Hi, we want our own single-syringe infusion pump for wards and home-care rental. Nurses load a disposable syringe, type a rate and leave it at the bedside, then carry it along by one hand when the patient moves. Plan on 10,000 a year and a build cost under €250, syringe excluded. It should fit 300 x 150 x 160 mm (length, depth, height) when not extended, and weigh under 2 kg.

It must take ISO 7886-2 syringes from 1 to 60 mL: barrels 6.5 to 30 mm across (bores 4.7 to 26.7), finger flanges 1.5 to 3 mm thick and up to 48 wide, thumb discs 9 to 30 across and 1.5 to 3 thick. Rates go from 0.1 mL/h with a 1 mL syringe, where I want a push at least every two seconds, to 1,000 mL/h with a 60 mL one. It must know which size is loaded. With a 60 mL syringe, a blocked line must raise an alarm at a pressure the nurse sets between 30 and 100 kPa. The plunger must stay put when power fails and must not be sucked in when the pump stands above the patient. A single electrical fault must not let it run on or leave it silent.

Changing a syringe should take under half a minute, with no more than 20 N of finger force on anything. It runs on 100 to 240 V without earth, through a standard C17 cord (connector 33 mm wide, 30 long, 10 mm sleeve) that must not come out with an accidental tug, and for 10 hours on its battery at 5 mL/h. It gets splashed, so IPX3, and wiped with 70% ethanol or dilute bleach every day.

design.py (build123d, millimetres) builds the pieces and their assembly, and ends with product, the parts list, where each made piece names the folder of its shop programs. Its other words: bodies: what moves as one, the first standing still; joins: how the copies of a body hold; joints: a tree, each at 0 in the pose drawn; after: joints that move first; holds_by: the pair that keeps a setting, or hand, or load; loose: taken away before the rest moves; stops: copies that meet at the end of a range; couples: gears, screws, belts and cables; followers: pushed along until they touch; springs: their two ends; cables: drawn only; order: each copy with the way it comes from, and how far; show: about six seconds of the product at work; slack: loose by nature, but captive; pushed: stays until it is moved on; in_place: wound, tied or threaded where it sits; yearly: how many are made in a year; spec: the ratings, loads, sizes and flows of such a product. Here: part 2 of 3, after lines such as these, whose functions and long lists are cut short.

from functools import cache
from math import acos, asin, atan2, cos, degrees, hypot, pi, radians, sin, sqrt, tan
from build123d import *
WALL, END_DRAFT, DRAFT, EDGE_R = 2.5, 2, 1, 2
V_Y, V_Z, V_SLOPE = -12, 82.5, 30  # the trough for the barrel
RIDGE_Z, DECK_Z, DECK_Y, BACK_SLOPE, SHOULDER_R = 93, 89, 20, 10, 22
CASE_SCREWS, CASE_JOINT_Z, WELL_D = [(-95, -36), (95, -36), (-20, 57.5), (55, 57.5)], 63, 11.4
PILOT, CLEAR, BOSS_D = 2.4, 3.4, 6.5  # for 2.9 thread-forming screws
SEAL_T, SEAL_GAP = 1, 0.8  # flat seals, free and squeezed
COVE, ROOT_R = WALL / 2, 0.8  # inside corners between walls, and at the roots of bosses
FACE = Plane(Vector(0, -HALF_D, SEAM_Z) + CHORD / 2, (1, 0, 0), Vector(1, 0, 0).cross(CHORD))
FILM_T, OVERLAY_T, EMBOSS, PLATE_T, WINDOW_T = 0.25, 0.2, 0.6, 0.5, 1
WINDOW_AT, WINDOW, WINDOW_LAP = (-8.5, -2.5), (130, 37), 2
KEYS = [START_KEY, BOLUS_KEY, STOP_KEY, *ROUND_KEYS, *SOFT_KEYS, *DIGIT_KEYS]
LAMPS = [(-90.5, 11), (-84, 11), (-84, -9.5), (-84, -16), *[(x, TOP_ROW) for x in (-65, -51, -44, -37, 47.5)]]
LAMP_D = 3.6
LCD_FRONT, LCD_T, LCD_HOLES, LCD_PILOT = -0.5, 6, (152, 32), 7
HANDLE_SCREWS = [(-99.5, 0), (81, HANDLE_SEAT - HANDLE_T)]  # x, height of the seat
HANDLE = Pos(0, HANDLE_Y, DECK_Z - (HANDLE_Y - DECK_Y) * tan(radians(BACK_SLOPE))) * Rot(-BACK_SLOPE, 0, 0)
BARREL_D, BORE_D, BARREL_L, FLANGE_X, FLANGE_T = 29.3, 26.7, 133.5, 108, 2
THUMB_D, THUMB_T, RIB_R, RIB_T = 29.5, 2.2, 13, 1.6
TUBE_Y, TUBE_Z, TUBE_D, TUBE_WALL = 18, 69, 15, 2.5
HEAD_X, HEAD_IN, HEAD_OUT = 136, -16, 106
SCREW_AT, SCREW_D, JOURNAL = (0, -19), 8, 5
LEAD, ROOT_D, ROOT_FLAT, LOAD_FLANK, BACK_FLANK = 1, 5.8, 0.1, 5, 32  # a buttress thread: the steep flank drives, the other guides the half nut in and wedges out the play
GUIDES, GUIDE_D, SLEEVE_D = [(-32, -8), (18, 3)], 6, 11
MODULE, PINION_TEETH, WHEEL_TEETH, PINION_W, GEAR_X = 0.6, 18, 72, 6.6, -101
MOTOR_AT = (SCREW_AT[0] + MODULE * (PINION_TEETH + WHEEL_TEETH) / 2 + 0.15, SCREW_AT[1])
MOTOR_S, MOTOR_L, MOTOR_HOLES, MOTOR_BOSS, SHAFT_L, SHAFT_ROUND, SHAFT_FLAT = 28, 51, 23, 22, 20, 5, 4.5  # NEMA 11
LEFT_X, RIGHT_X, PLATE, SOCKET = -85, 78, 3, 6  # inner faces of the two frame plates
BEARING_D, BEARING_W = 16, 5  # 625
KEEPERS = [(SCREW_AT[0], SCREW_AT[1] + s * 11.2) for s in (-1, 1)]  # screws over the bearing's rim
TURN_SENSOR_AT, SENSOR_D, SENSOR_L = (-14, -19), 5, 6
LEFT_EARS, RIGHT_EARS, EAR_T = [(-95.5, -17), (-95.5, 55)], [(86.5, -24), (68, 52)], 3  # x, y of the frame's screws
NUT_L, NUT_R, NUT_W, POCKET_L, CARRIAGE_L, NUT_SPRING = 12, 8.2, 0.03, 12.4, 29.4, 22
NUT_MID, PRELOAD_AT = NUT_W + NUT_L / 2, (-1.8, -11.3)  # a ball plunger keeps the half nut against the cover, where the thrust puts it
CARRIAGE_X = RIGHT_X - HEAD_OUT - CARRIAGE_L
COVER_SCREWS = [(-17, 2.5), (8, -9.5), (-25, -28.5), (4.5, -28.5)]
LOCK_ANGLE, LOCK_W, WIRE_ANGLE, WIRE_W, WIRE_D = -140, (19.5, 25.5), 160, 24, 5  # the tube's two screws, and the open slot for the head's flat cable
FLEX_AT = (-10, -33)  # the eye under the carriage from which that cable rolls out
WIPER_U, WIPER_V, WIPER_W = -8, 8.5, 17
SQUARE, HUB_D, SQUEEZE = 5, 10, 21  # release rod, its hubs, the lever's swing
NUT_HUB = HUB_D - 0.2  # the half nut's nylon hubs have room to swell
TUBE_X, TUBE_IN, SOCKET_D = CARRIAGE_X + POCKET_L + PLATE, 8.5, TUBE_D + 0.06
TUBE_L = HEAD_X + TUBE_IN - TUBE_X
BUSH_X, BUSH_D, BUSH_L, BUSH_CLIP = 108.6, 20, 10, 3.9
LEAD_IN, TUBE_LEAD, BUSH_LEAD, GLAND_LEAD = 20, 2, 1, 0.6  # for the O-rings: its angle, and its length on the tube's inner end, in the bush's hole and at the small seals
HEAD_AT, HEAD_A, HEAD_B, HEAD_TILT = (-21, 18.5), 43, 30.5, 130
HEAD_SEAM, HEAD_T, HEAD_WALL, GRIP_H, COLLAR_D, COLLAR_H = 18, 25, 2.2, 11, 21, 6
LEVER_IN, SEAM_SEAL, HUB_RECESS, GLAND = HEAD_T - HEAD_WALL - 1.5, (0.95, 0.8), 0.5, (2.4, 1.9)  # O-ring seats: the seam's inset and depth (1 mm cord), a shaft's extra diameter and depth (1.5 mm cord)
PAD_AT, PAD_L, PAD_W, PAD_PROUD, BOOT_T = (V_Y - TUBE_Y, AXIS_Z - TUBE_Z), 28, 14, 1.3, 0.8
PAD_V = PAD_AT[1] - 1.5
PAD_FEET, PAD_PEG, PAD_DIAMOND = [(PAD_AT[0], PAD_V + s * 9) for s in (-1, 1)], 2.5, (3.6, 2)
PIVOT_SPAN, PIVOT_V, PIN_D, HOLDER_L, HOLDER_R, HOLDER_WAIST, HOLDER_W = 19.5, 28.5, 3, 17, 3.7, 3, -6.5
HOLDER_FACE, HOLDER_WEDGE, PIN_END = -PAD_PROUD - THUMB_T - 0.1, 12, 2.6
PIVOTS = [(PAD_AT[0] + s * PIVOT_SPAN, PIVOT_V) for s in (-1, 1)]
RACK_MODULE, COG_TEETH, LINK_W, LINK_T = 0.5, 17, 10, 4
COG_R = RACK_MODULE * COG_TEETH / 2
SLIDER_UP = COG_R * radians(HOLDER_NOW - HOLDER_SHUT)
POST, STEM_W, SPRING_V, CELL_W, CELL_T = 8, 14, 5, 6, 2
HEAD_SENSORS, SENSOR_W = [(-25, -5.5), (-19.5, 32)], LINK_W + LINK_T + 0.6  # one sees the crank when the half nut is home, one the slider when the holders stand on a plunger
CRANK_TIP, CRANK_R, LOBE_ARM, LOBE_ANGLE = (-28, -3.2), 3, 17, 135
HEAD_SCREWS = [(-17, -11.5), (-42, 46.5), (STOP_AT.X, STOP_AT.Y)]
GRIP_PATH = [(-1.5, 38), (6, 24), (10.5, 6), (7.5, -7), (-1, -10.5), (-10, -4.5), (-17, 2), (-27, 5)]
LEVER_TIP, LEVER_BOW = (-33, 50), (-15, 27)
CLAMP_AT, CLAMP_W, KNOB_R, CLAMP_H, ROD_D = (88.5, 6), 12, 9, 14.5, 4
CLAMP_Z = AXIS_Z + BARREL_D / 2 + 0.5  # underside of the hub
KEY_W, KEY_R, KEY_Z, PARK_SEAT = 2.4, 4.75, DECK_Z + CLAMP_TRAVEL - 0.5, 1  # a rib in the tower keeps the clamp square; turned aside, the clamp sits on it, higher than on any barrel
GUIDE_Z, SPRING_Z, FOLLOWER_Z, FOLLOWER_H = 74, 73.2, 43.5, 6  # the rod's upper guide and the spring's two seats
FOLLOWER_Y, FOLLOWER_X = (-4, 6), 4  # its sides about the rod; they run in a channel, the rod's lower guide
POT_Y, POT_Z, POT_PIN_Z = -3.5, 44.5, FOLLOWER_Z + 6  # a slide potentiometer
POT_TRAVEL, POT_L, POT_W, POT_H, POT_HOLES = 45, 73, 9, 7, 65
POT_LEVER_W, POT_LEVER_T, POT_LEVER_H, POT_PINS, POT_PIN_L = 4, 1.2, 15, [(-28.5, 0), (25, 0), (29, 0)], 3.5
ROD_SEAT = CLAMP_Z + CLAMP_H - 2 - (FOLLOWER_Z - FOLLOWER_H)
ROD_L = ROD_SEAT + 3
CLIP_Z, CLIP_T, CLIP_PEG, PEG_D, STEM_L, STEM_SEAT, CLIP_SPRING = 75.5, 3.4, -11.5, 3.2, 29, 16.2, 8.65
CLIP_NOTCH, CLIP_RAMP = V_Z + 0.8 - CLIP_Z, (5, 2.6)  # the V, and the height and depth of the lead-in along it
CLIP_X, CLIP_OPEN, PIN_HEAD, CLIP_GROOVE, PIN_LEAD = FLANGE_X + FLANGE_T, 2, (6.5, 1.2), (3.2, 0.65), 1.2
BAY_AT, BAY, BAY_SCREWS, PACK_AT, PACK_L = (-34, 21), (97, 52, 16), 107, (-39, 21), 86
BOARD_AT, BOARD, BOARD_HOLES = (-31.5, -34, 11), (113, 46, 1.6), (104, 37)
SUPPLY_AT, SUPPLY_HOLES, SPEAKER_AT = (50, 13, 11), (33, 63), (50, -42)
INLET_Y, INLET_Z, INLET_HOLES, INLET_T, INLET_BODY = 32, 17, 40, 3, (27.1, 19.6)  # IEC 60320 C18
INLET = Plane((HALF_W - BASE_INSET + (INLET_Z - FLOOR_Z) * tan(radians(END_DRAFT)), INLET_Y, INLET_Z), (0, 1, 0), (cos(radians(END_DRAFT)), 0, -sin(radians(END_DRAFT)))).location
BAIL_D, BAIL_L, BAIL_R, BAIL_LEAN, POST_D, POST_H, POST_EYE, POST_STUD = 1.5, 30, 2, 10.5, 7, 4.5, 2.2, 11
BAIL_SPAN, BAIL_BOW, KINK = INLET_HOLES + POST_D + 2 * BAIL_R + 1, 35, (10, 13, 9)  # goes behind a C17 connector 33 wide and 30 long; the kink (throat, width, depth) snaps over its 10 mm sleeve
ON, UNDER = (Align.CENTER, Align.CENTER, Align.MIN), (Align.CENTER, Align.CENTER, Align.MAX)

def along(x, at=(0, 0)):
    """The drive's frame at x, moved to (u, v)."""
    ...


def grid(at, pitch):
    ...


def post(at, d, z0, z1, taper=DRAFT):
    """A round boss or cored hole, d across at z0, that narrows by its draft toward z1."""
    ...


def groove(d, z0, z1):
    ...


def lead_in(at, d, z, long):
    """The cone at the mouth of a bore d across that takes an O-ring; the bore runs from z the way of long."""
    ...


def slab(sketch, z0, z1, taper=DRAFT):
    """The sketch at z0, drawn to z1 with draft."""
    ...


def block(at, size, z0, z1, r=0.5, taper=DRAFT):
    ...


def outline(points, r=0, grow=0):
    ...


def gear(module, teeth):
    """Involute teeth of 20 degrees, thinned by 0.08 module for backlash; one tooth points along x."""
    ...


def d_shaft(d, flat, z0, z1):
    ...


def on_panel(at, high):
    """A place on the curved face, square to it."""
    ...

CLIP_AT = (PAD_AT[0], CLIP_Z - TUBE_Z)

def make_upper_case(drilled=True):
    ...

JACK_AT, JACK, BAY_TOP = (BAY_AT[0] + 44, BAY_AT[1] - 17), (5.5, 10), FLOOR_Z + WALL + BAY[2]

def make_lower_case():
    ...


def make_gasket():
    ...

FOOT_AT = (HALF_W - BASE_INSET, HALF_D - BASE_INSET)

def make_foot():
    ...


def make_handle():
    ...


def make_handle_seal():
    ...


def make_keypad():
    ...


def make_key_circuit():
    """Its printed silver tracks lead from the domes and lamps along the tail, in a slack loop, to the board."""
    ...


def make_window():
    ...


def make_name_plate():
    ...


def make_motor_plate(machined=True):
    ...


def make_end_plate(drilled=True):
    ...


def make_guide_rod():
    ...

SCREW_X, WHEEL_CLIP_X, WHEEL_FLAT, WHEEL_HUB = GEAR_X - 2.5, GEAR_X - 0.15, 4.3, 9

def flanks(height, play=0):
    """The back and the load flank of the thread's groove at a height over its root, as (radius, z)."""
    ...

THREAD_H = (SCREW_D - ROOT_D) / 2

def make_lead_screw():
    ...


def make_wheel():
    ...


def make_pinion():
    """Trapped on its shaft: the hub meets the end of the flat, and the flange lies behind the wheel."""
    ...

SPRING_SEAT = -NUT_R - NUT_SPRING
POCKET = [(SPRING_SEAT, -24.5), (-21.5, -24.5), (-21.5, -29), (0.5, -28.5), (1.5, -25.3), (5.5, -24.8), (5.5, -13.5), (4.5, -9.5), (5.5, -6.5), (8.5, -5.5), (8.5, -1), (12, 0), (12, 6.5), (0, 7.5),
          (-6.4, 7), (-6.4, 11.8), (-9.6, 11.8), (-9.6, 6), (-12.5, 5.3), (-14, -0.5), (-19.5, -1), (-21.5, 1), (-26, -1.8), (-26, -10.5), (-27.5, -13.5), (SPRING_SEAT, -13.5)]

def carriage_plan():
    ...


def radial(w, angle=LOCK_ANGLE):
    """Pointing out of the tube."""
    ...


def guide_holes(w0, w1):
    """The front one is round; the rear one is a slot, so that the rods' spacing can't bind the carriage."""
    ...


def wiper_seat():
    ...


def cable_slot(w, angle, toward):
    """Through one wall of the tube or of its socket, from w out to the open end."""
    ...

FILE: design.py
@cache
def make_carriage(drilled=True):
    wall = POCKET_L + PLATE
    with BuildPart() as carriage:
        add(slab(carriage_plan(), 0, wall, 0.6))
        add([post((0, 0), TUBE_D + 5, CARRIAGE_L, wall, -0.6)] + [post(at, SLEEVE_D - 0.6, CARRIAGE_L, wall, -0.6) for at in GUIDES])
        add(block((WIPER_U, 10), (6.8, 8.4), 0, WIPER_W + 3.5, taper=0.6))
        add([post(PRELOAD_AT, 6.8, wall + 7, wall, -0.6), block((FLEX_AT[0], FLEX_AT[1] - 0.2), (9, 3.6), 0, 3, taper=0.6)])
        add([slab(outline(POCKET, 0.8), 0, POCKET_L, 0.6), post(PRELOAD_AT, 3.92, POCKET_L, NUT_W + NUT_L + 8.5, 0)], mode=Mode.SUBTRACT)
        add([block(FLEX_AT, (5.2, 1.2), 0, 3, taper=0), cable_slot(WIRE_W, WIRE_ANGLE, 1)], mode=Mode.SUBTRACT)
        add([post(at, GUIDE_D + 1.5, 0, CARRIAGE_L - PLATE, 0.6) for at in GUIDES] + guide_holes(0, CARRIAGE_L), mode=Mode.SUBTRACT)
        add([post((0, 0), HUB_D + 0.2, 0, wall, 0), post((0, 0), TUBE_D - 0.6, wall, CARRIAGE_L, -0.6), post(SCREW_AT, SCREW_D + 0.8, POCKET_L, wall, 0)], mode=Mode.SUBTRACT)
        add([post(at, PILOT + 0.05, 0, wall, 0.55) for at in COVER_SCREWS] + [wiper_seat()], mode=Mode.SUBTRACT)
        if drilled:
            add([post((0, 0), SOCKET_D, wall, CARRIAGE_L, 0), *[post((0, 0), 2.7, 5, 13, 0).moved(radial(w)) for w in LOCK_W]], mode=Mode.SUBTRACT)
    return carriage.part


def make_carriage_cover():
    with BuildPart() as cover:
        add(slab(carriage_plan(), 0, -PLATE, 0))
        add(guide_holes(0, -PLATE), mode=Mode.SUBTRACT)
        for places, d in (([(0, 0)], HUB_D + 0.2), ([SCREW_AT], SCREW_D + 0.8), (COVER_SCREWS, CLEAR - 0.2)):
            add([post(at, d, 0, -PLATE, 0) for at in places], mode=Mode.SUBTRACT)
    return cover.part


NUT_FACE = -2


def nut_thread():
    """The room for the screw, less the nut's teeth: pointed rings that lean at the lead angle."""
    count, play = round(NUT_L / LEAD), 0.02
    with BuildPart() as tooth:
        with BuildSketch(Plane.XZ):
            Polygon(flanks(0.05, play)[1], flanks(0.3, play)[0], *flanks(THREAD_H + 0.12, play), align=None)
        revolve(axis=Axis.Z)
    lean = Rot(-degrees(atan2(LEAD, pi * (SCREW_D + ROOT_D) / 2)), 0, 0)
    return post(SCREW_AT, SCREW_D + 0.16, -1, POCKET_L + 1, 0) - [tooth.part.moved(Pos(*SCREW_AT, NUT_MID + (k - (count - 1) / 2) * LEAD) * lean) for k in range(count)]


@cache
def make_half_nut():
    v, mid = SCREW_AT[1], NUT_MID
    plan = outline([(-5.6, 2.5), (-5.6, -2.5), (-4, -6), (-4, v + 7), (-NUT_R, v + 2.6), (-NUT_R, v - 2.6), (-5, v - 6), (NUT_FACE, v - 6), (NUT_FACE, v + 5), (3.6, v + 6), (3.6, v + 9), (1, -8), (1, -5.6),
                    (2.5, -5.6), (5.6, -2.5), (5.6, 2.5), (2.5, 5.6), (-2.5, 5.6)], 0.6)
    with BuildPart() as nut:
        add([slab(plan, mid, w, 0.6) for w in (NUT_W, NUT_W + NUT_L)])
        add([post((0, 0), NUT_HUB, NUT_W, 0.2 - PLATE, 0), post((0, 0), NUT_HUB, NUT_W + NUT_L, NUT_L + PLATE, 0)])
        add(block((-NUT_R - 0.5, v), (5, 4.4), mid - 1.5, mid + 1.5, taper=0))  # peg for the spring
        add([block((0, 0), (SQUARE + 0.05,) * 2, mid, w, 0, -0.6) for w in (-PLATE, POCKET_L + PLATE)], mode=Mode.SUBTRACT)
        add([nut_thread(), post((-0.7, v + 8), 2.6, NUT_W, NUT_W + NUT_L - 2.5)], mode=Mode.SUBTRACT)
    return nut.part


TUBE_GROOVE = (14.3, TUBE_L - TUBE_IN + COLLAR_H, TUBE_L - TUBE_IN + COLLAR_H + 1.1)
TUBE_TURN, TUBE_SLOT = WIRE_ANGLE - 90, CARRIAGE_X + WIRE_W - TUBE_X
TUBE_TAPS = [radial(CARRIAGE_X + w - TUBE_X, LOCK_ANGLE - TUBE_TURN) for w in LOCK_W]


def make_drive_tube():
    with BuildPart() as tube:
        add([post((0, 0), TUBE_D, TUBE_LEAD, 0, LEAD_IN), post((0, 0), TUBE_D, TUBE_LEAD, TUBE_L, 0)])
        chamfer(tube.edges().sort_by(Axis.Z)[-1], 0.4)
        add([post((0, 0), TUBE_D - 2 * TUBE_WALL, 0, TUBE_L, 0), groove(*TUBE_GROOVE)], mode=Mode.SUBTRACT)  # DIN 471
        add([cable_slot(TUBE_SLOT, 90, -1), *[post((0, 0), 2.5, 4, 9, 0).moved(place) for place in TUBE_TAPS]], mode=Mode.SUBTRACT)  # M2.5
    return tube.part


RELEASE_X, RELEASE_TAP = CARRIAGE_X + 0.5, 7
RELEASE_L, RELEASE_PIN = HEAD_X + HEAD_T + 3 - RELEASE_X, Location((0, 0, HEAD_X + LINK_W - 0.5 - RELEASE_X), (90, 0, 0))


def make_release_rod():
    with BuildPart() as rod:
        Box(SQUARE, SQUARE, RELEASE_L, align=ON)
        add([post((0, 0), 3, RELEASE_L, RELEASE_L - RELEASE_TAP, 0), post((0, 0), 2.5, RELEASE_L, RELEASE_L - RELEASE_TAP - 2, 0)], mode=Mode.SUBTRACT)  # M3
        with Locations(RELEASE_PIN):  # a pin behind the crank keeps rod and lever in the head
            Cylinder(1, SQUARE, mode=Mode.SUBTRACT)
    return rod.part


BUSH_FLANGE, SEAL_GROOVE = (22, 1.5), (17.5, -8.7, -6.7)
BUSH_GROOVES = [(18.5, -1.25, -2.55), (19, -BUSH_CLIP, -BUSH_CLIP - 1.3)]  # O-ring 18 x 1, DIN 471


def make_tube_bush():
    with BuildPart() as bush:
        add([post((0, 0), BUSH_FLANGE[0], 0, BUSH_FLANGE[1], 0), post((0, 0), BUSH_D, 0, -BUSH_L, 0)])
        add([post((0, 0), TUBE_D + 0.2, -BUSH_L, 2, 0), post((0, 0), *SEAL_GROOVE, 0)], mode=Mode.SUBTRACT)
        add([groove(*sizes) for sizes in BUSH_GROOVES], mode=Mode.SUBTRACT)
    return bush.part


# ---------------------------------------------------------------- head


def oval(inset, w0, w1, widest=HEAD_SEAM):
    """The head's outline between two depths."""
    with BuildPart() as form:
        for w in (w0, w1):
            less = inset + abs(w - widest) * tan(radians(DRAFT))
            with BuildSketch(Plane.XY.offset(w)):
                with Locations(HEAD_AT):
                    Ellipse(HEAD_A - less, HEAD_B - less, rotation=HEAD_TILT)
        loft(ruled=True)
    return form.part


def pad_shape(grow, w0, w1):
    with BuildSketch() as plan:
        with Locations((PAD_AT[0], PAD_V)):
            SlotOverall(PAD_L + 2 * grow, PAD_W + 2 * grow, rotation=90)
    return slab(plan.sketch, w0, w1, 0)


RAILS = [(PAD_AT[0] + s * 11.5, PIVOT_V) for s in (-1, 1)]


def head_ribs():
    """From the collar to the rim and along the pad: they carry the plunger's force to the tube, and the slider runs on two of them."""
    lines = [((0, 0), angle, 60) for angle in (-60, -10, 40, 94, 194, 222)] + [((0, 0), 129, 29.5)] + [((u, v - 7), 90, 60) for u, v in RAILS]
    walls = [block((long / 2, 0), (long, 1.6), 1.2, LINK_W - 0.2, taper=0.6).moved(Pos(*at) * Rot(0, 0, angle)) for at, angle, long in lines]
    return [(wall & oval(HEAD_WALL / 2, 0, LINK_W)) - post((0, 0), COLLAR_D + 4, COLLAR_H, LINK_W, -DRAFT) for wall in walls]


@cache
def make_head_front():
    with BuildPart() as shell:
        add(oval(0, 0, HEAD_SEAM))
        fillet(shell.edges().group_by(Axis.Z)[0], 1.5)
        add(post((0, 0), COLLAR_D, 0.5, -COLLAR_H, 3))
        fillet(shell.edges().group_by(Axis.Z)[0], 1.5)
        with Locations((PAD_AT[0], 0, 5)):
            Sphere(7.5)
        for angle in (V_SLOPE, 180 - V_SLOPE, 270):  # ribs that centre a small plunger
            add(block((4, 0), (8, 1.2), 0.5, -0.5, 0.4, 0).moved(Pos(PAD_AT[0], V_Z - TUBE_Z - 0.6) * Rot(0, 0, angle)))
        add(oval(HEAD_WALL, HEAD_WALL, HEAD_SEAM), mode=Mode.SUBTRACT)
        with Locations((PAD_AT[0], 0, 5)):
            Sphere(7.5 - HEAD_WALL, mode=Mode.SUBTRACT)
        add([post((0, 0), COLLAR_D - 1, 1, COLLAR_H)] + [post(at, 7.6, 1, LINK_W - 0.2) for at in PIVOTS] + [post(at, BOSS_D + 0.2, 1, HEAD_SEAM, 0.6) for at in HEAD_SCREWS])
        add([*head_ribs(), block((PAD_AT[0], 10), (1.8, 6), 1, LINK_W - 1, taper=0.6)])
        add([*[post((0, 0), TUBE_D - 0.1, HEAD_WALL, s * COLLAR_H, -0.55) for s in (-1, 1)], pad_shape(0, 0, HEAD_WALL), oval(SEAM_SEAL[0], HEAD_SEAM - SEAM_SEAL[1], HEAD_SEAM) - oval(HEAD_WALL + 0.2, 0, HEAD_SEAM)], mode=Mode.SUBTRACT)
        add([post(at, d, 0, deep, 0) for at in PIVOTS for d, deep in ((2 * HOLDER_R + 0.8, HUB_RECESS), (PIN_D + GLAND[0], HUB_RECESS + GLAND[1]))], mode=Mode.SUBTRACT)
        add([lead_in(at, PIN_D + GLAND[0], HUB_RECESS, GLAND_LEAD) for at in PIVOTS], mode=Mode.SUBTRACT)
        add([post(at, PIN_D + 0.15, HUB_RECESS + GLAND[1], LINK_W, -0.55) for at in PIVOTS] + [post(at, PILOT + 0.05, HEAD_SEAM, HEAD_WALL, 0.55) for at in HEAD_SCREWS], mode=Mode.SUBTRACT)
    return shell.part


def make_head_seal():
    with BuildPart() as seal:  # an O-ring laid in the oval seam
        path = Edge.make_ellipse(HEAD_A - SEAM_SEAL[0] - 0.7, HEAD_B - SEAM_SEAL[0] - 0.7).moved(Pos(*HEAD_AT) * Rot(0, 0, HEAD_TILT))
        with BuildSketch(Plane(path @ 0, z_dir=path % 0)):
            Circle(0.5)
        sweep(path=path)
    return seal.part


def curved_wall(points, half, w0, w1):
    with BuildPart() as wall:
        for w, less in ((w0, 0), (w1, abs(w1 - w0) * tan(radians(DRAFT)))):
            with BuildSketch(Plane.XY.offset(w)):
                path = Edge.make_spline([Vector(*p) for p in points])
                spots = [k / 16 for k in range(17)]
                left, right = ([path @ t + (path % t).rotate(Axis.Z, turn) * (half - less) for t in spots] for turn in (90, -90))
                with BuildLine():
                    Spline(*left)
                    ThreePointArc(left[-1], path @ 1 + path % 1 * (half - less), right[-1])
                    Spline(*right[::-1])
                    ThreePointArc(right[0], path @ 0 - path % 0 * (half - less), left[0])
                make_face()
        loft(ruled=True)
    return wall.part


def scallop(v, w, r):
    """The hollow for a finger across a grip, deepest at (v, w)."""
    return post((0, 0), 2 * r, -70, 70, 0).moved(Pos(0, v, w + r) * Rot(0, 90, 0))


HEAD_SCREW_W = HEAD_SEAM + 3


@cache
def make_head_back():
    inner = HEAD_T - HEAD_WALL
    with BuildPart() as shell:
        add(oval(0, HEAD_SEAM, HEAD_T))
        fillet(shell.edges().group_by(Axis.Z)[-1], 2.5)
        add(curved_wall(GRIP_PATH, 1.7, HEAD_T - 2.6, HEAD_T + GRIP_H) - scallop(19, HEAD_T + GRIP_H - 2, 100))
        add(post(HEAD_SCREWS[0], 11, HEAD_T - 2.6, HEAD_T + 5.5))
        add(oval(HEAD_WALL + 0.15, HEAD_SEAM, HEAD_SEAM - 2))  # lip
        add(oval(HEAD_WALL + 1.4, HEAD_SEAM - 2, inner, HEAD_SEAM - 2), mode=Mode.SUBTRACT)
        fillet(shell.edges().filter_by_position(Axis.Z, inner - 0.01, inner + 0.01).sort_by(SortBy.LENGTH)[-1], HEAD_WALL / 2)
        add([post(at, 9, inner + 1, HEAD_SEAM) & oval(0.5, HEAD_SEAM, HEAD_T) for at in HEAD_SCREWS])
        add(block(PAD_AT, (POST, POST), CELL_W + CELL_T, inner + 1, 1.5, -0.5))
        add([block(at, (1.8, 12), inner + 1, LINK_W + LINK_T + 0.2, taper=0.6) for at in RAILS] + [block((PAD_AT[0], 17.5), (1.8, 19), inner + 1, LINK_W + LINK_T + 1, taper=0.6)])
        add([block((PAD_AT[0] + s * (STEM_W / 2 + 1.2), 13.4), (2, 3.6), inner + 1, LINK_W, taper=0.6) for s in (-1, 1)])
        fillet(shell.edges().filter_by_position(Axis.Z, inner - 0.01, inner + 0.01).filter_by(lambda e: abs(e.center().X - PAD_AT[0]) < POST / 2 + 1 and 0 < e.center().Y < PAD_AT[1] + POST), ROOT_R)  # the post's root
        add([post((0, 0), HUB_D + 4, LEVER_IN, inner + 1, -DRAFT), *[post(at, SENSOR_D + 3, SENSOR_W, inner + 1, -0.6) for at in HEAD_SENSORS]])
        for u, v in HEAD_SENSORS:  # seats, slotted for the leads
            add([post((u, v), SENSOR_D + 0.15, LINK_W, SENSOR_W + SENSOR_L, 0), post((u, v), SENSOR_D - 1.4, LINK_W, inner, 0.6), block((u + 3, v), (4, 1.8), LINK_W + LINK_T, inner, 0, 0.6)], mode=Mode.SUBTRACT)
        add([post((0, 0), HUB_D + 0.2, LEVER_IN, HEAD_T, 0), post((0, 0), HUB_D + GLAND[0], HEAD_T - GLAND[1], HEAD_T, 0), post(PAD_AT, PILOT + 0.05, CELL_W + CELL_T, inner, 0.55)], mode=Mode.SUBTRACT)
        add(lead_in((0, 0), HUB_D + GLAND[0], HEAD_T, -GLAND_LEAD), mode=Mode.SUBTRACT)
        add([post(at, CLEAR, HEAD_SEAM, HEAD_SCREW_W, 0) for at in HEAD_SCREWS] + [post(at, 6.4, HEAD_T + 6, HEAD_SCREW_W) for at in HEAD_SCREWS], mode=Mode.SUBTRACT)
        add([post(at, BOSS_D + 0.2, HEAD_SEAM - 3, HEAD_SEAM, 0) for at in HEAD_SCREWS], mode=Mode.SUBTRACT)
    return shell.part


LEVER_SEAT = HEAD_T + 6


@cache
def make_lever():
    w0, end = HEAD_T + 0.3, LEVER_IN - 0.2
    with BuildPart() as lever:
        add(curved_wall([(0, 0), LEVER_BOW, LEVER_TIP], 2.1, w0, HEAD_T + GRIP_H) - scallop(18, HEAD_T + 7, 125))
        add([post((0, 0), HUB_D + 3, w0, LEVER_SEAT), post((0, 0), HUB_D, w0, end + GLAND_LEAD, 0), post((0, 0), HUB_D, end + GLAND_LEAD, end, LEAD_IN)])
        add([block((0, 0), (SQUARE + 0.05,) * 2, LEVER_IN - 1, HEAD_T + 3, 0, 0), post((0, 0), CLEAR, HEAD_T, LEVER_SEAT, 0), post((0, 0), 6.4, LEVER_SEAT, LEVER_SEAT + 6, -DRAFT)], mode=Mode.SUBTRACT)
    return lever.part


def make_crank():
    lobe = Vector(LOBE_ARM, 0).rotate(Axis.Z, LOBE_ANGLE)
    with BuildSketch() as plan:
        for start, end in (((0, -1.5), CRANK_TIP), ((0, 0), (lobe.X, lobe.Y))):
            SlotArc(Edge.make_line(start, end), 2 * CRANK_R)
        Circle(HUB_D / 2 + 0.7)
    with BuildPart() as crank:
        add(slab(plan.sketch, LINK_W + 0.5, LINK_W + LINK_T, 0.6))
        add(post((0, 0), HUB_D + 1.2, LINK_W + LINK_T, LEVER_IN - 0.2, 0.6))
        add([block((0, 0), (SQUARE - 0.04,) * 2, LINK_W, LINK_W + 5.5, 0, 0), block((0, 0), (SQUARE + 0.1,) * 2, LINK_W + 5.5, HEAD_T, 0, -0.6)], mode=Mode.SUBTRACT)
    return crank.part


def make_slider():
    """Drawn about the pad's centre line, as it lies with the holders shut."""
    pitch, line, top = pi * RACK_MODULE, PIVOT_SPAN - COG_R - 0.05, PAD_AT[1] + POST / 2
    flank = lambda depth: pitch / 4 - 0.03 + depth * tan(radians(20))
    root, tip = 1.25 * RACK_MODULE, -RACK_MODULE
    teeth = [(line - depth, PIVOT_V - SLIDER_UP + (k + 0.5) * pitch + side * flank(depth)) for k in range(-4, 6) for side, depth in ((-1, root), (-1, tip), (1, tip), (1, root))]
    half = [(3.5, 0), (3.5, 2), (STEM_W / 2, 2), (STEM_W / 2, teeth[0][1]), *teeth, (STEM_W / 2, teeth[-1][1]), (STEM_W / 2, top + 3)]
    with BuildPart() as slider:
        add(slab(outline(half + [(-u, v) for u, v in half[::-1]]), 0, LINK_T, 0))
        add(block((0, (SPRING_V + top) / 2), (POST + 0.4, top - SPRING_V), 0, LINK_T, 0.5, 0), mode=Mode.SUBTRACT)
        add(block((0, SPRING_V + 1), (2.6, 4), 1, LINK_T - 1, taper=0))  # peg for the spring
    return slider.part


def make_holder_cog():
    with BuildPart() as cog:
        add(slab(gear(RACK_MODULE, COG_TEETH), 0, LINK_T, 0))
        Hole(PIN_D / 2 - 0.015)
    return cog.part


def holder_wedge(hand):
    """The room on the pad's side of a holder, which is widest at its leading edge and has a lead-in there."""
    face = lambda y: (hand * y, HOLDER_FACE + y * tan(radians(HOLDER_WEDGE)))
    lead_in = (-hand * 4.2, face(-4.2)[1] - 0.8)
    with BuildPart() as room:
        with BuildSketch(Plane.YZ):
            Polygon(*[(-hand * 40, lead_in[1]), lead_in, face(-2.6), face(4.2), (hand * 40, face(4.2)[1]), (hand * 40, 40), (-hand * 40, 40)][::hand], align=None)
        extrude(amount=50, both=True)
    return room.part


PIN_W, PIN_STEP = HOLDER_W + 1.3, HUB_RECESS - 0.2
PIN_L = LINK_W + LINK_T - PIN_W


def make_holder(hand=1):
    with BuildSketch() as plan:
        SlotCenterPoint((HOLDER_L / 2, 0), (HOLDER_L, 0), 2 * HOLDER_WAIST)
        with Locations((0, 0), (HOLDER_L, 0)):
            Circle(HOLDER_R)
        fillet(plan.vertices().filter_by(lambda v: abs(abs(v.Y) - HOLDER_WAIST) < 0.01), 3)
    with BuildPart() as holder:
        add(slab(plan.sketch, HOLDER_FACE + 1, HOLDER_W))
        fillet(holder.faces().sort_by(Axis.Z)[0].edges(), 1)
        add(holder_wedge(hand), mode=Mode.SUBTRACT)
        add(post((0, 0), 2 * HOLDER_R - 0.2, PIN_W, PIN_STEP))
        add(post((0, 0), PIN_END - 0.03, PIN_STEP, PIN_W, 0), mode=Mode.SUBTRACT)
    return holder.part


def make_rear_holder():
    return make_holder(-1)


def make_holder_pin():
    with BuildPart() as pin:  # knurled at both ends; the thin one passes bearing and seal untouched
        add([post((0, 0), PIN_END, 0, PIN_L, 0), post((0, 0), PIN_D, PIN_STEP - PIN_W, PIN_L, 0)])
        chamfer(pin.edges().filter_by(GeomType.CIRCLE).filter_by(lambda e: not 1 < e.center().Z < PIN_L - 1), 0.2)
    return pin.part


def make_pad_boot():
    """A cap over the force pad, on a thin web that shuts the head's opening."""
    with BuildPart() as boot:
        add([pad_shape(0, -0.5, HEAD_WALL), pad_shape(1.5, HEAD_WALL, HEAD_WALL + 0.8)])
        add(pad_shape(-0.8, -0.5, -0.1), mode=Mode.SUBTRACT)
        add(pad_shape(-2.1, -PAD_PROUD, 0))
        add([pad_shape(-0.8, BOOT_T - 0.1, CELL_W), pad_shape(-2.1 - BOOT_T, BOOT_T - PAD_PROUD, CELL_W)], mode=Mode.SUBTRACT)
    return boot.part


def make_force_pad():
    with BuildPart() as pad:  # pegged to both ends of the load cell's frame; it touches neither shell
        add(pad_shape(-2.1 - BOOT_T, BOOT_T - PAD_PROUD, HEAD_WALL))
        add([post(at, 4.4, HEAD_WALL, CELL_W) for at in PAD_FEET] + [post(PAD_FEET[0], PAD_PEG, CELL_W, CELL_W + CELL_T, 0)])
        with BuildSketch(Plane.XY.offset(CELL_W)):  # the second peg is a diamond pin: it grips only across the line between the two
            with Locations(PAD_FEET[1]):
                Circle(PAD_PEG / 2)
                Polygon(*[(i * PAD_DIAMOND[0] / 2, j * PAD_DIAMOND[1] / 2) for i, j in ((1, 0), (0, 1), (-1, 0), (0, -1))], mode=Mode.INTERSECT)
        extrude(amount=CELL_T)
    return pad.part


# ---------------------------------------------------------------- barrel clamp, flange clip, cord bail

KNOB_AT = (V_Y - CLAMP_AT[1], KNOB_R - 0.5)


def clamp_hollow():
    wide = CLAMP_W - 6.4
    return block((0, KNOB_AT[0] + 0.5), (wide, 22), CLAMP_H - 3.3, -20, 1, -DRAFT) + block((0, KNOB_AT[0]), (wide - 0.6, 9), KNOB_AT[1] + KNOB_R - 3.5, 0, 1, -DRAFT)


def clamp_bore():
    return [post((0, 0), ROD_D - 0.03, CLAMP_H - 2, 3.5, 0) + post((0, 0), ROD_D + 0.3, 3.5, -20, -0.55), post((0, 0), PIN_HEAD[0] + 0.5, CLAMP_H - 2, 40, 0)]


def clamp_keyways():
    """Up the back of the hub for the tower's rib, and across its foot to park on that rib."""
    return [block((0, KEY_R + 1.55), (KEY_W + 0.8, 4), CLAMP_H, -20, 0, -0.55), block((0, 0), (CLAMP_W + 2, KEY_W + 0.6), PARK_SEAT, -20, 0, -3)]


@cache
def make_clamp():
    y, z = KNOB_AT
    with BuildSketch() as side:
        Polygon((0, 3), (0, CLAMP_H - 0.5), (y - 11, CLAMP_H - 0.5), (y - 15, 9), (y - 13, 4.5), (y, 3), align=None)
        fillet(side.vertices().filter_by(lambda v: v.X < y - 1), 2)
        with Locations(KNOB_AT):
            Circle(KNOB_R)
    with BuildPart() as clamp:
        add([slab(side.sketch, 0, s * CLAMP_W / 2 - s * 0.2).moved(Plane.YZ.location) for s in (-1, 1)])
        add(post((0, 0), CLAMP_W, 0, CLAMP_H, 0))
        with Locations(*[Location((s * (CLAMP_W / 2 + 18 - 1.5), y, z), (0, 0, 90)) for s in (-1, 1)]):  # finger dishes
            Sphere(18, mode=Mode.SUBTRACT)
        add([clamp_hollow(), *clamp_bore(), *clamp_keyways()], mode=Mode.SUBTRACT)
    return clamp.part


def headed_pin(length, seat):
    """A 4 mm pin that hangs from z = 0, with a groove for an E-clip under the depth seat, and a lead-in for its seal."""
    with BuildPart() as pin:
        add([post((0, 0), PIN_HEAD[0], 0, PIN_HEAD[1], 0), post((0, 0), ROD_D, 0, PIN_LEAD - length, 0), post((0, 0), ROD_D, PIN_LEAD - length, -length, LEAD_IN)])
        add(groove(CLIP_GROOVE[0], -seat, -seat - CLIP_GROOVE[1]), mode=Mode.SUBTRACT)
    return pin.part


def make_clamp_rod():
    return headed_pin(ROD_L, ROD_SEAT)


def make_clip_stem():
    return headed_pin(STEM_L, STEM_SEAT)


def follower_bore():
    return post((0, 0), ROD_D + 0.1, 25, -FOLLOWER_H, 0)


def make_follower():
    y, z = POT_Y - CLAMP_AT[1], POT_PIN_Z - FOLLOWER_Z
    arm = outline([(-3.8, -FOLLOWER_H), (-3.8, z + 4.5), (y - 3, z + 4.5), (y - 3, z - 4)], 1)
    with BuildPart() as follower:  # pushed on the potentiometer's lever like a knob; the rod slips in and turns in it, and the spring holds it on the rod's clip
        add(block((sum(FOLLOWER_Y) / 2, -FOLLOWER_H / 2), (FOLLOWER_Y[1] - FOLLOWER_Y[0], FOLLOWER_H), FOLLOWER_X, -FOLLOWER_X, taper=0.5).moved(Plane.YZ.location))
        add(slab(arm, FOLLOWER_X, 1.1, 0).moved(Plane.YZ.location))
        add([follower_bore(), block((y, z), (POT_LEVER_T - 0.04, POT_LEVER_W - 0.04), 0, 5, 0, 0).moved(Plane.YZ.location)], mode=Mode.SUBTRACT)
    return follower.part


def clip_lead_in():
    """The ramp along the whole V, down which the barrel's flange opens the clip."""
    rise = CLIP_RAMP[1] / CLIP_RAMP[0]
    with BuildPart() as ramp:
        Box(80, 80, 40, align=ON)
        for side in (-1, 1):
            split(bisect_by=Plane((0, CLIP_NOTCH - CLIP_RAMP[0], 0), z_dir=(side * rise * tan(radians(V_SLOPE)), rise, -1)))
    return ramp.part


def make_flange_clip():
    wide = 10
    horn = CLIP_NOTCH + wide * tan(radians(V_SLOPE))
    with BuildSketch() as plan:
        with BuildLine():
            Polyline((-wide, horn), (0, CLIP_NOTCH), (wide, horn))
            ThreePointArc((wide, horn), (9, -2.5), (4, CLIP_PEG - 2))
            ThreePointArc((4, CLIP_PEG - 2), (0, CLIP_PEG - 4), (-4, CLIP_PEG - 2))
            ThreePointArc((-4, CLIP_PEG - 2), (-9, -2.5), (-wide, horn))
        make_face()
        fillet(plan.vertices().filter_by(lambda v: v.Y > 5), 1.2)
    with BuildPart() as clip:
        add(slab(plan.sketch, 0, CLIP_T, 3))
        add(clip_lead_in(), mode=Mode.SUBTRACT)
        add(post((0, CLIP_PEG), PEG_D, 0, -7, 0))
        add([post((0, 0), ROD_D - 0.04, 0, CLIP_T, 0), post((0, 0), PIN_HEAD[0] + 0.3, CLIP_T - PIN_HEAD[1], CLIP_T, 0)], mode=Mode.SUBTRACT)
    return clip.part


def make_bail_post():
    with BuildPart() as stud:
        add([post((0, 0), POST_D, 0, POST_H, 0), post((0, 0), 3, 0, -POST_STUD, 0)])  # M3
        with Locations(Location((0, 0, POST_EYE), (0, 90, 0))):
            Cylinder((BAIL_D + 0.5) / 2, POST_D + 1, mode=Mode.SUBTRACT)
    return stud.part


BAIL_HALF = [((INLET_HOLES - POST_D) / 2, 0, 0), (BAIL_SPAN / 2, 0, 0), (BAIL_BOW / 2, BAIL_L, 0), (KINK[0] / 2, BAIL_L, 0), (KINK[1] / 2, BAIL_L, -KINK[2])]
BAIL_PATH = BAIL_HALF + [(-x, y, z) for x, y, z in BAIL_HALF[::-1]]


def make_bail():
    with BuildPart() as bail:
        with BuildLine():
            FilletPolyline(*BAIL_PATH, radius=BAIL_R)
        with BuildSketch(Plane.YZ.offset(BAIL_PATH[0][0])):
            Circle(BAIL_D / 2)
        sweep()
    return bail.part


# ---------------------------------------------------------------- springs and board

SPRINGS = {  # wire, outside, active coils, free and fitted length
    "Nut spring": (0.9, 10, 9, 42, NUT_SPRING - 0.1),
    "Holder spring": (0.6, 6, 12, 27.5, round(PAD_AT[1] - POST / 2 - SPRING_V - SLIDER_UP - 0.05, 2)),
    "Clamp spring": (0.6, 7, 28, 79, round(SPRING_Z - FOLLOWER_Z, 2)),
    "Clip spring": (0.6, 6.2, 6, 13.5, CLIP_SPRING),
}

def make_spring(name):
    wire, outside, _, _, fitted = SPRINGS[name]
    return post((0, 0), outside, 0, fitted, 0) - post((0, 0), outside - 2 * wire, 0, fitted, 0)


def make_board():
    with BuildPart() as board:
        add(block((0, 0), BOARD[:2], 0, BOARD[2], 0, 0))
        with GridLocations(*BOARD_HOLES, 2, 2):
            Hole(1.6)
    return board.part


# ---------------------------------------------------------------- bought parts


def screw(d, length, head, high):
    with BuildPart() as part:
        add(post((0, 0), head, 0, high, 0))
        fillet(part.edges().group_by(Axis.Z)[-1], high / 2)
        add(post((0, 0), d, 0, -length, 0))
        chamfer(part.edges().group_by(Axis.Z)[0], d / 5)
        add([block((0, 0), size, high, high / 2, 0, 0) for size in ((head / 2, d / 5), (d / 5, head / 2))], mode=Mode.SUBTRACT)
    return part.part


def make_sunk_screw():
    with BuildPart() as part:
        add([post((0, 0), 5.5, 0, -1.3, 45), post((0, 0), 2.9, 0, -9.5, 0)])
        add([block((0, 0), size, 0, -1, 0, 0) for size in ((2.8, 0.6), (0.6, 2.8))], mode=Mode.SUBTRACT)
    return part.part


def ring(bore, outside, thick, gap=0):
    with BuildPart() as part:
        Cylinder(outside / 2, thick, align=ON)
        Hole(bore / 2)
        if gap:
            add(block((outside / 2, 0), (outside, gap), 0, thick, 0, 0), mode=Mode.SUBTRACT)
    return part.part


def make_nut():
    with BuildPart() as nut:
        with BuildSketch():
            RegularPolygon(2.75, 6, major_radius=False)
            Circle(1.5, mode=Mode.SUBTRACT)
        extrude(amount=2.4)
        add(ring(3, 5.2, 1.6).moved(Pos(0, 0, 2.4)))
    return nut.part


def make_motor():
    with BuildPart() as motor:
        Box(MOTOR_S, MOTOR_S, MOTOR_L, align=UNDER)
        chamfer(motor.edges().filter_by(Axis.Z), 2.5)
        Cylinder(MOTOR_BOSS / 2, 2, align=ON)
        add([post((0, 0), JOURNAL + 0.2, 2, -5, 0)] + [post(at, 2.5, 0, -2.5, 0) for at in grid((0, 0), (MOTOR_HOLES,) * 2)], mode=Mode.SUBTRACT)
    return motor.part


def make_motor_shaft():
    return post((0, 0), JOURNAL, -4.8, SHAFT_ROUND, 0) + d_shaft(JOURNAL, SHAFT_FLAT, SHAFT_ROUND, SHAFT_L)


def make_display():
    with BuildPart() as display:
        add([block((0, 0), (142, 50), 0, -LCD_T, 0, 0), block((0, 0), (LCD_HOLES[0] + 8, 54), -LCD_T, -LCD_T - 1.6, 0, 0)])
        with GridLocations(*LCD_HOLES, 2, 2):
            Hole(1.6)
    return display.part


def make_dome():
    with BuildPart() as dome:
        add([post((0, 0), 6, 0, EMBOSS - 0.03, 70)])
        add(post((0, 0), 5.2, 0, EMBOSS - 0.17, 70), mode=Mode.SUBTRACT)
    return dome.part


def make_pot_body():
    down, run = (Align.CENTER, Align.CENTER, Align.MAX), POT_TRAVEL + POT_LEVER_W
    with BuildPart() as body:
        Box(POT_L, POT_W, 1, align=down)  # the steel cover
        Box(POT_HOLES - 4, POT_W, POT_H, align=down)
        with Locations((0, 0, -1)):
            Box(run + 5, POT_W - 2, POT_H - 2.6, align=down, mode=Mode.SUBTRACT)  # the slider's room
        Box(run + 1, POT_LEVER_T + 0.6, 4, mode=Mode.SUBTRACT)  # the lever's slot
        with Locations(*[(s * POT_HOLES / 2, 0, 0) for s in (-1, 1)]):
            Cylinder(1.5, 3, mode=Mode.SUBTRACT)  # M3
        with Locations(*[(x, y, 0.5 - POT_H) for x, y in POT_PINS]):
            Box(0.8, 0.4, POT_PIN_L + 0.5, align=down)
    return body.part


def make_pot_lever():
    up = (Align.CENTER, Align.CENTER, Align.MIN)
    with BuildPart() as lever:
        with Locations((-POT_TRAVEL / 2, 0, -3.5)):
            Box(POT_LEVER_W + 4, POT_W - 2.2, 2.4, align=up)  # the slider, which carries the wipers
            Box(POT_LEVER_W, POT_LEVER_T, POT_LEVER_H + 3.5, align=up)
        chamfer(lever.edges().group_by(Axis.Z)[-1], 0.3)
    return lever.part


def make_ball_plunger():
    with BuildPart() as plunger:  # its sprung ball pressed half way in
        add(post((0, 0), 4, 0, 8, 0))
        with Locations((0, 0, 7)):
            Sphere(1.5)
    return plunger.part


def make_load_cell():
    """A frame round a gauged tongue. It reads the tongue's shear, which is the same wherever the plunger presses."""
    u, v = PAD_AT
    with BuildPart() as cell:
        add(block((u, PAD_V), (15, 26), 0, CELL_T, 2, 0))
        add(block((u, v - 1.4), (POST + 2.2, 13), 0, CELL_T, 0, 0), mode=Mode.SUBTRACT)
        add(block((u, v - 2.4), (POST + 0.2, 13), 0, CELL_T, 0, 0))
        add([post(PAD_AT, 3.2, 0, CELL_T, 0), *[post(at, PAD_PEG - 0.04, 0, CELL_T, 0) for at in PAD_FEET]], mode=Mode.SUBTRACT)
    return cell.part


def make_supply():
    with BuildPart() as supply:
        add([block((0, 0), (40, 70), 0, 1.6, 2, 0), block((0, 0), (31, 54), 1.6, 20, 2, 0)])
        with GridLocations(*SUPPLY_HOLES, 2, 2):
            Hole(1.6)
    return supply.part


def make_receptacle():
    return block((0, 0), (4, 7.5), 0, -14, 1, 0) - [block((0, 0), (0.78, 4.78), 0, -8, 0, 0), post((0, 0), 2.4, -7.7, -14, 0)]


def make_cable_clamp():
    return block((0, 0), (8, 11), 0, 3.5, 1, 0) - Pos(0, 0, 1.7) * Box(8, 6, 1.4)


def make_battery():
    with BuildPart() as pack:
        Box(PACK_L, 50.5, 14.6, align=ON)
        fillet(pack.edges().filter_by(Axis.Y), 7)
        fillet(pack.faces().filter_by(Axis.Y).edges(), 1)  # the sleeve, shrunk over the cells' ends
    return pack.part


def make_battery_socket():
    return block((0, 0), JACK, -6, 4, 0.5, 0) + block((0, 0), (JACK[0] + 4, JACK[1] + 4), 0, 1, 0.5, 0)


def make_speaker():
    return post((0, 0), 28, 0, 1.1, 0) + post((0, 0), 25, 1.1, 3, 30) + post((0, 0), 13.5, 3, 5, 0)


def inlet_flange(thick, hole):
    with BuildPart() as flange:
        with BuildSketch():
            RectangleRounded(31, 24, 2)
            with GridLocations(INLET_HOLES, 1, 2, 1):
                Circle(5)
            make_hull()
        extrude(amount=thick)
        with GridLocations(INLET_HOLES, 1, 2, 1):
            Hole(hole / 2)
    return flange.part


def make_inlet():
    with BuildPart() as inlet:
        add([inlet_flange(INLET_T, CLEAR), block((0, 0), INLET_BODY, 0, -16, 2.3, 0)])
        add(slab(outline([(-12.3, -8.3), (12.3, -8.3), (12.3, 3.3), (7.3, 8.3), (-7.3, 8.3), (-12.3, 3.3)]), INLET_T, -13.5, 0), mode=Mode.SUBTRACT)
        add([block((s * 7, -2), size, -14, end, 0, 0) for s in (-1, 1) for size, end in (((2, 4), 1.5), ((0.8, 4.8), -24))])
    return inlet.part


def make_inlet_seal():
    return inlet_flange(SEAL_T, 2.8) - block((0, 0), INLET_BODY, 0, SEAL_T, 2.3, 0)


LUER_TIP = -BARREL_L - 13.5


def make_barrel():
    with BuildPart() as barrel:
        with BuildSketch(Plane.XZ):  # luer lock to ISO 80369-7
            Polygon((BORE_D / 2, FLANGE_T), (BARREL_D / 2, FLANGE_T), (BARREL_D / 2, -BARREL_L - 1), (5.2, -BARREL_L - 4), (5.2, LUER_TIP + 2.2), (4, LUER_TIP + 2.2), (4, LUER_TIP + 9),
                    (1.975 + 9 * 0.03, LUER_TIP + 9), (1.975, LUER_TIP), (1, LUER_TIP), (1, -BARREL_L - 3), (BORE_D / 2, -BARREL_L), align=None)
        revolve(axis=Axis.Z)
        with BuildSketch():
            Ellipse(24, 19.5)
            Circle(BARREL_D / 2 - 0.5, mode=Mode.SUBTRACT)
        extrude(amount=FLANGE_T)
    return barrel.part


STOPPER_W = FLANGE_X - BARREL_L - HEAD_IN + 0.2 - HEAD_X


def make_plunger():
    with BuildPart() as plunger:
        add([post((0, 0), THUMB_D, -PAD_PROUD, -PAD_PROUD - THUMB_T, 0), post((0, 0), 2 * RIB_R, STOPPER_W + 10, STOPPER_W + 11.5, 0)])
        add([block((0, 0), size, STOPPER_W + 10, -PAD_PROUD - 1, 0, 0) for size in ((2 * RIB_R, RIB_T), (RIB_T, 2 * RIB_R))])
    return plunger.part


def make_stopper():
    with BuildPart() as stopper:
        with BuildSketch(Plane.XZ):
            r = BORE_D / 2 + 0.05
            Polygon((0, -2.8), (r, 0.2), (r, 2.5), (r - 1, 3.5), (r - 1, 6.5), (r, 7.5), (r, 10), (0, 10), align=None)
        revolve(axis=Axis.Z)
    return stopper.part


def make_luer_hub():
    with BuildPart() as hub:  # female luer lock to ISO 80369-7, its mouth on z = 0
        add([post((0, 0), 6.5, 0, -10, 0), post((0, 0), 4.6, -10, -17, 0), block((0, 0), (7.78, 3), 0, -1.2, 1, 0), block((0, 0), (1.5, 12), -5.5, -11, 0.5, 0)])
        add([post((0, 0), 4.29, 0, -8.5, degrees(atan2(0.03, 1))), post((0, 0), 1.5, 0, -17, 0)], mode=Mode.SUBTRACT)
    return hub.part


def copies(name, count):
    return [f"{name}-{k + 1}" for k in range(count)]


FLIP = Rot(180, 0, 0)
HEAD, CARRIAGE, CLAMP = along(HEAD_X), along(CARRIAGE_X), Pos(*CLAMP_AT, CLAMP_Z)
SOCKET_FACE, HUB_X = INLET * Pos(0, 0, SEAL_GAP), FLANGE_X + LUER_TIP + 6.4
STRIP_X, STRIP_L = CARRIAGE_X + WIPER_W + (HEAD_IN + HEAD_OUT) / 2, 132

if __name__ == "__main__":
    tapping, long_tapping, short_tapping = screw(2.9, 9.5, 5.5, 2.4), screw(2.9, 13, 5.5, 2.4), screw(2.9, 8, 5.5, 2.4)
    m3x8, m3x5, m25x5, m25x6 = screw(3, 8, 5.6, 2.4), screw(3, 5, 5.6, 2.4), screw(2.5, 5, 5, 2), screw(2.5, 6, 5, 2)
    foot, guide, pin, cog, bail_post = make_foot(), make_guide_rod(), make_holder_pin(), make_holder_cog(), make_bail_post()
    dome, lamp, sensor, nut = make_dome(), post((0, 0), LAMP_D - 1, 0, EMBOSS - OVERLAY_T, 0), post((0, 0), SENSOR_D, 0, SENSOR_L, 0), make_nut()
    washer, wide_washer, spring_washer, handle_seal = ring(3.2, 9, 0.8), ring(3.7, 11, 0.8), ring(4.3, 9, 0.8), make_handle_seal()
    e_clip, screw_clip, sunk_screw, receptacle = ring(3.2, 7, 0.6, 2.7), ring(4, 9, 0.7, 3.3), make_sunk_screw(), make_receptacle()
    pin_seal = Torus(PIN_D / 2 + 0.75, 0.75)
    assembly = Compound(children=[
        Location() * make_lower_case(),  # Lower case-1
        Location() * make_upper_case(),  # Upper case-1
        Location() * make_gasket(),  # Case gasket-1
        *[Pos(i * FOOT_AT[0], j * FOOT_AT[1]) * Rot(0, 0, 90 * k) * foot for k, (i, j) in enumerate(((1, 1), (-1, 1), (-1, -1), (1, -1)))],  # Foot
        *[Pos(*at, CASE_JOINT_Z - WALL) * FLIP * long_tapping for at in CASE_SCREWS],  # Case screw
        HANDLE * make_handle(),  # Handle-1
        *[HANDLE * Pos(x, 0, z - WALL - SEAL_GAP) * handle_seal for x, z in HANDLE_SCREWS],  # Handle seal
        *[HANDLE * Pos(x, 0, z - WALL - SEAL_GAP) * FLIP * wide_washer for x, z in HANDLE_SCREWS],  # Handle washer
        *[HANDLE * Pos(x, 0, z - WALL - SEAL_GAP - 0.8) * FLIP * short_tapping for x, z in HANDLE_SCREWS],  # Handle screw
        FACE.location * make_key_circuit(),  # Key circuit-1
        FACE.location * make_window(),  # Window-1
        FACE.location * make_keypad(),  # Keypad-1
        FACE.location * make_name_plate(),  # Name plate-1
        *[on_panel(at, -OVERLAY_T) * dome for at in KEYS],  # Key dome
        *[on_panel(at, -OVERLAY_T) * lamp for at in LAMPS],  # Indicator LED
        FACE.location * Pos(*WINDOW_AT, LCD_FRONT) * make_display(),  # Display-1
        *[FACE.location * Pos(*at, LCD_FRONT - LCD_T - 1.6) * FLIP * short_tapping for at in grid(WINDOW_AT, LCD_HOLES)],  # Display screw
        Pos(STRIP_X, TUBE_Y + WIPER_U, DECK_Z - WALL) * Box(STRIP_L, 10, 0.5, align=UNDER),  # Position strip-1
        along(LEFT_X) * make_motor_plate(),  # Motor plate-1
        along(RIGHT_X) * make_end_plate(),  # End plate-1
        *[Pos(*at, TUBE_Z - EAR_T + 0.05) * FLIP * tapping for at in LEFT_EARS + RIGHT_EARS],  # Frame screw
        *[along(LEFT_X, at) * guide for at in GUIDES],  # Guide rod
        *[place * m3x8 for at in GUIDES for place in (along(LEFT_X - PLATE, at) * FLIP, along(RIGHT_X + SOCKET + PLATE, at))],  # Rod screw
        along(LEFT_X, MOTOR_AT) * FLIP * make_motor(),  # Motor-1
        along(LEFT_X, MOTOR_AT) * Rot(0, 0, 10) * Rot(0, 180, 0) * make_motor_shaft(),  # Motor shaft-1
        *[along(LEFT_X - PLATE, at) * FLIP * m25x5 for at in grid(MOTOR_AT, (MOTOR_HOLES,) * 2)],  # Motor screw
        along(GEAR_X, MOTOR_AT) * Rot(0, 0, 180 / PINION_TEETH) * make_pinion(),  # Pinion-1
        along(GEAR_X, SCREW_AT) * make_wheel(),  # Wheel-1
        along(SCREW_X, SCREW_AT) * make_lead_screw(),  # Lead screw-1
        along(LEFT_X - PLATE, SCREW_AT) * ring(9.1, BEARING_D, BEARING_W),  # Bearing outer-1
        along(LEFT_X - PLATE, SCREW_AT) * ring(JOURNAL, 8.5, BEARING_W),  # Bearing inner-1
        along(LEFT_X - PLATE - 0.7, SCREW_AT) * screw_clip,  # Thrust clip-1
        along(WHEEL_CLIP_X - 0.7, SCREW_AT) * screw_clip,  # Wheel clip-1
        *[along(LEFT_X - PLATE, at) * FLIP * washer for at in KEEPERS],  # Bearing washer
        *[along(LEFT_X - PLATE - 0.8, at) * FLIP * short_tapping for at in KEEPERS],  # Bearing screw
        along(LEFT_X - SENSOR_L, TURN_SENSOR_AT) * sensor,
        along(RIGHT_X + PLATE - SENSOR_L, CLIP_AT) * sensor,
        CARRIAGE * make_carriage(),  # Carriage-1
        CARRIAGE * make_carriage_cover(),  # Carriage cover-1
        *[CARRIAGE * Pos(*at, -PLATE) * FLIP * long_tapping for at in COVER_SCREWS],  # Cover screw
        CARRIAGE * make_half_nut(),  # Half nut-1
        CARRIAGE * Pos(SPRING_SEAT + 0.1, SCREW_AT[1], NUT_MID) * Rot(0, 90, 0) * make_spring("Nut spring"),  # Nut spring-1
        CARRIAGE * Pos(WIPER_U, WIPER_V, WIPER_W) * Rot(-90, 0, 0) * make_ball_plunger(),  # Wiper-1
        CARRIAGE * Pos(*PRELOAD_AT, NUT_W + NUT_L + 8.5) * FLIP * make_ball_plunger(),  # Ball plunger-1
        *[CARRIAGE * radial(w) * Pos(0, 0, TUBE_D / 2 + 2.5 + (CARRIAGE_L - w) * tan(radians(0.6))) * m25x6 for w in LOCK_W],  # Tube screw
        CARRIAGE * radial(WIRE_W, WIRE_ANGLE) * Pos(0, 0, TUBE_D / 2 - TUBE_WALL - 0.6) * ring(WIRE_D - 1, WIRE_D + 0.2, 7),  # Cable sleeve-1
        along(TUBE_X) * Rot(0, 0, TUBE_TURN) * make_drive_tube(),  # Drive tube-1
        along(RELEASE_X) * make_release_rod(),  # Release rod-1
        along(RELEASE_X) * RELEASE_PIN * Cylinder(1, 8),  # Crank pin-1
        along(BUSH_X) * make_tube_bush(),  # Tube bush-1
        along(BUSH_X + sum(SEAL_GROOVE[1:]) / 2) * Torus(TUBE_D / 2 + 0.75, 0.75),  # Tube seal-1
        along(BUSH_X + sum(BUSH_GROOVES[0][1:]) / 2) * Torus((BUSH_GROOVES[0][0] + BUSH_D + 0.1) / 4, 0.5),  # Bush seal-1
        along(BUSH_X - BUSH_CLIP - 1.2) * ring(BUSH_GROOVES[1][0], 23.4, 1.2, 3),  # Bush circlip-1
        HEAD * make_head_front(),  # Head front-1
        HEAD * make_head_back(),  # Head back-1
        HEAD * Pos(0, 0, COLLAR_H) * ring(TUBE_GROOVE[0], 18.5, 1, 3),  # Tube circlip-1
        *[HEAD * Pos(*at, HEAD_SCREW_W) * long_tapping for at in HEAD_SCREWS],  # Head screw
        HEAD * Pos(0, 0, HEAD_SEAM - SEAM_SEAL[1] / 2) * make_head_seal(),  # Head seal-1
        HEAD * make_pad_boot(),  # Pad boot-1
        HEAD * make_force_pad(),  # Force pad-1
        HEAD * Pos(0, 0, CELL_W) * make_load_cell(),  # Force sensor-1
        HEAD * Pos(*PAD_AT, CELL_W) * FLIP * tapping,  # Sensor screw-1
        HEAD * Pos(*HEAD_SENSORS[0], SENSOR_W) * sensor,
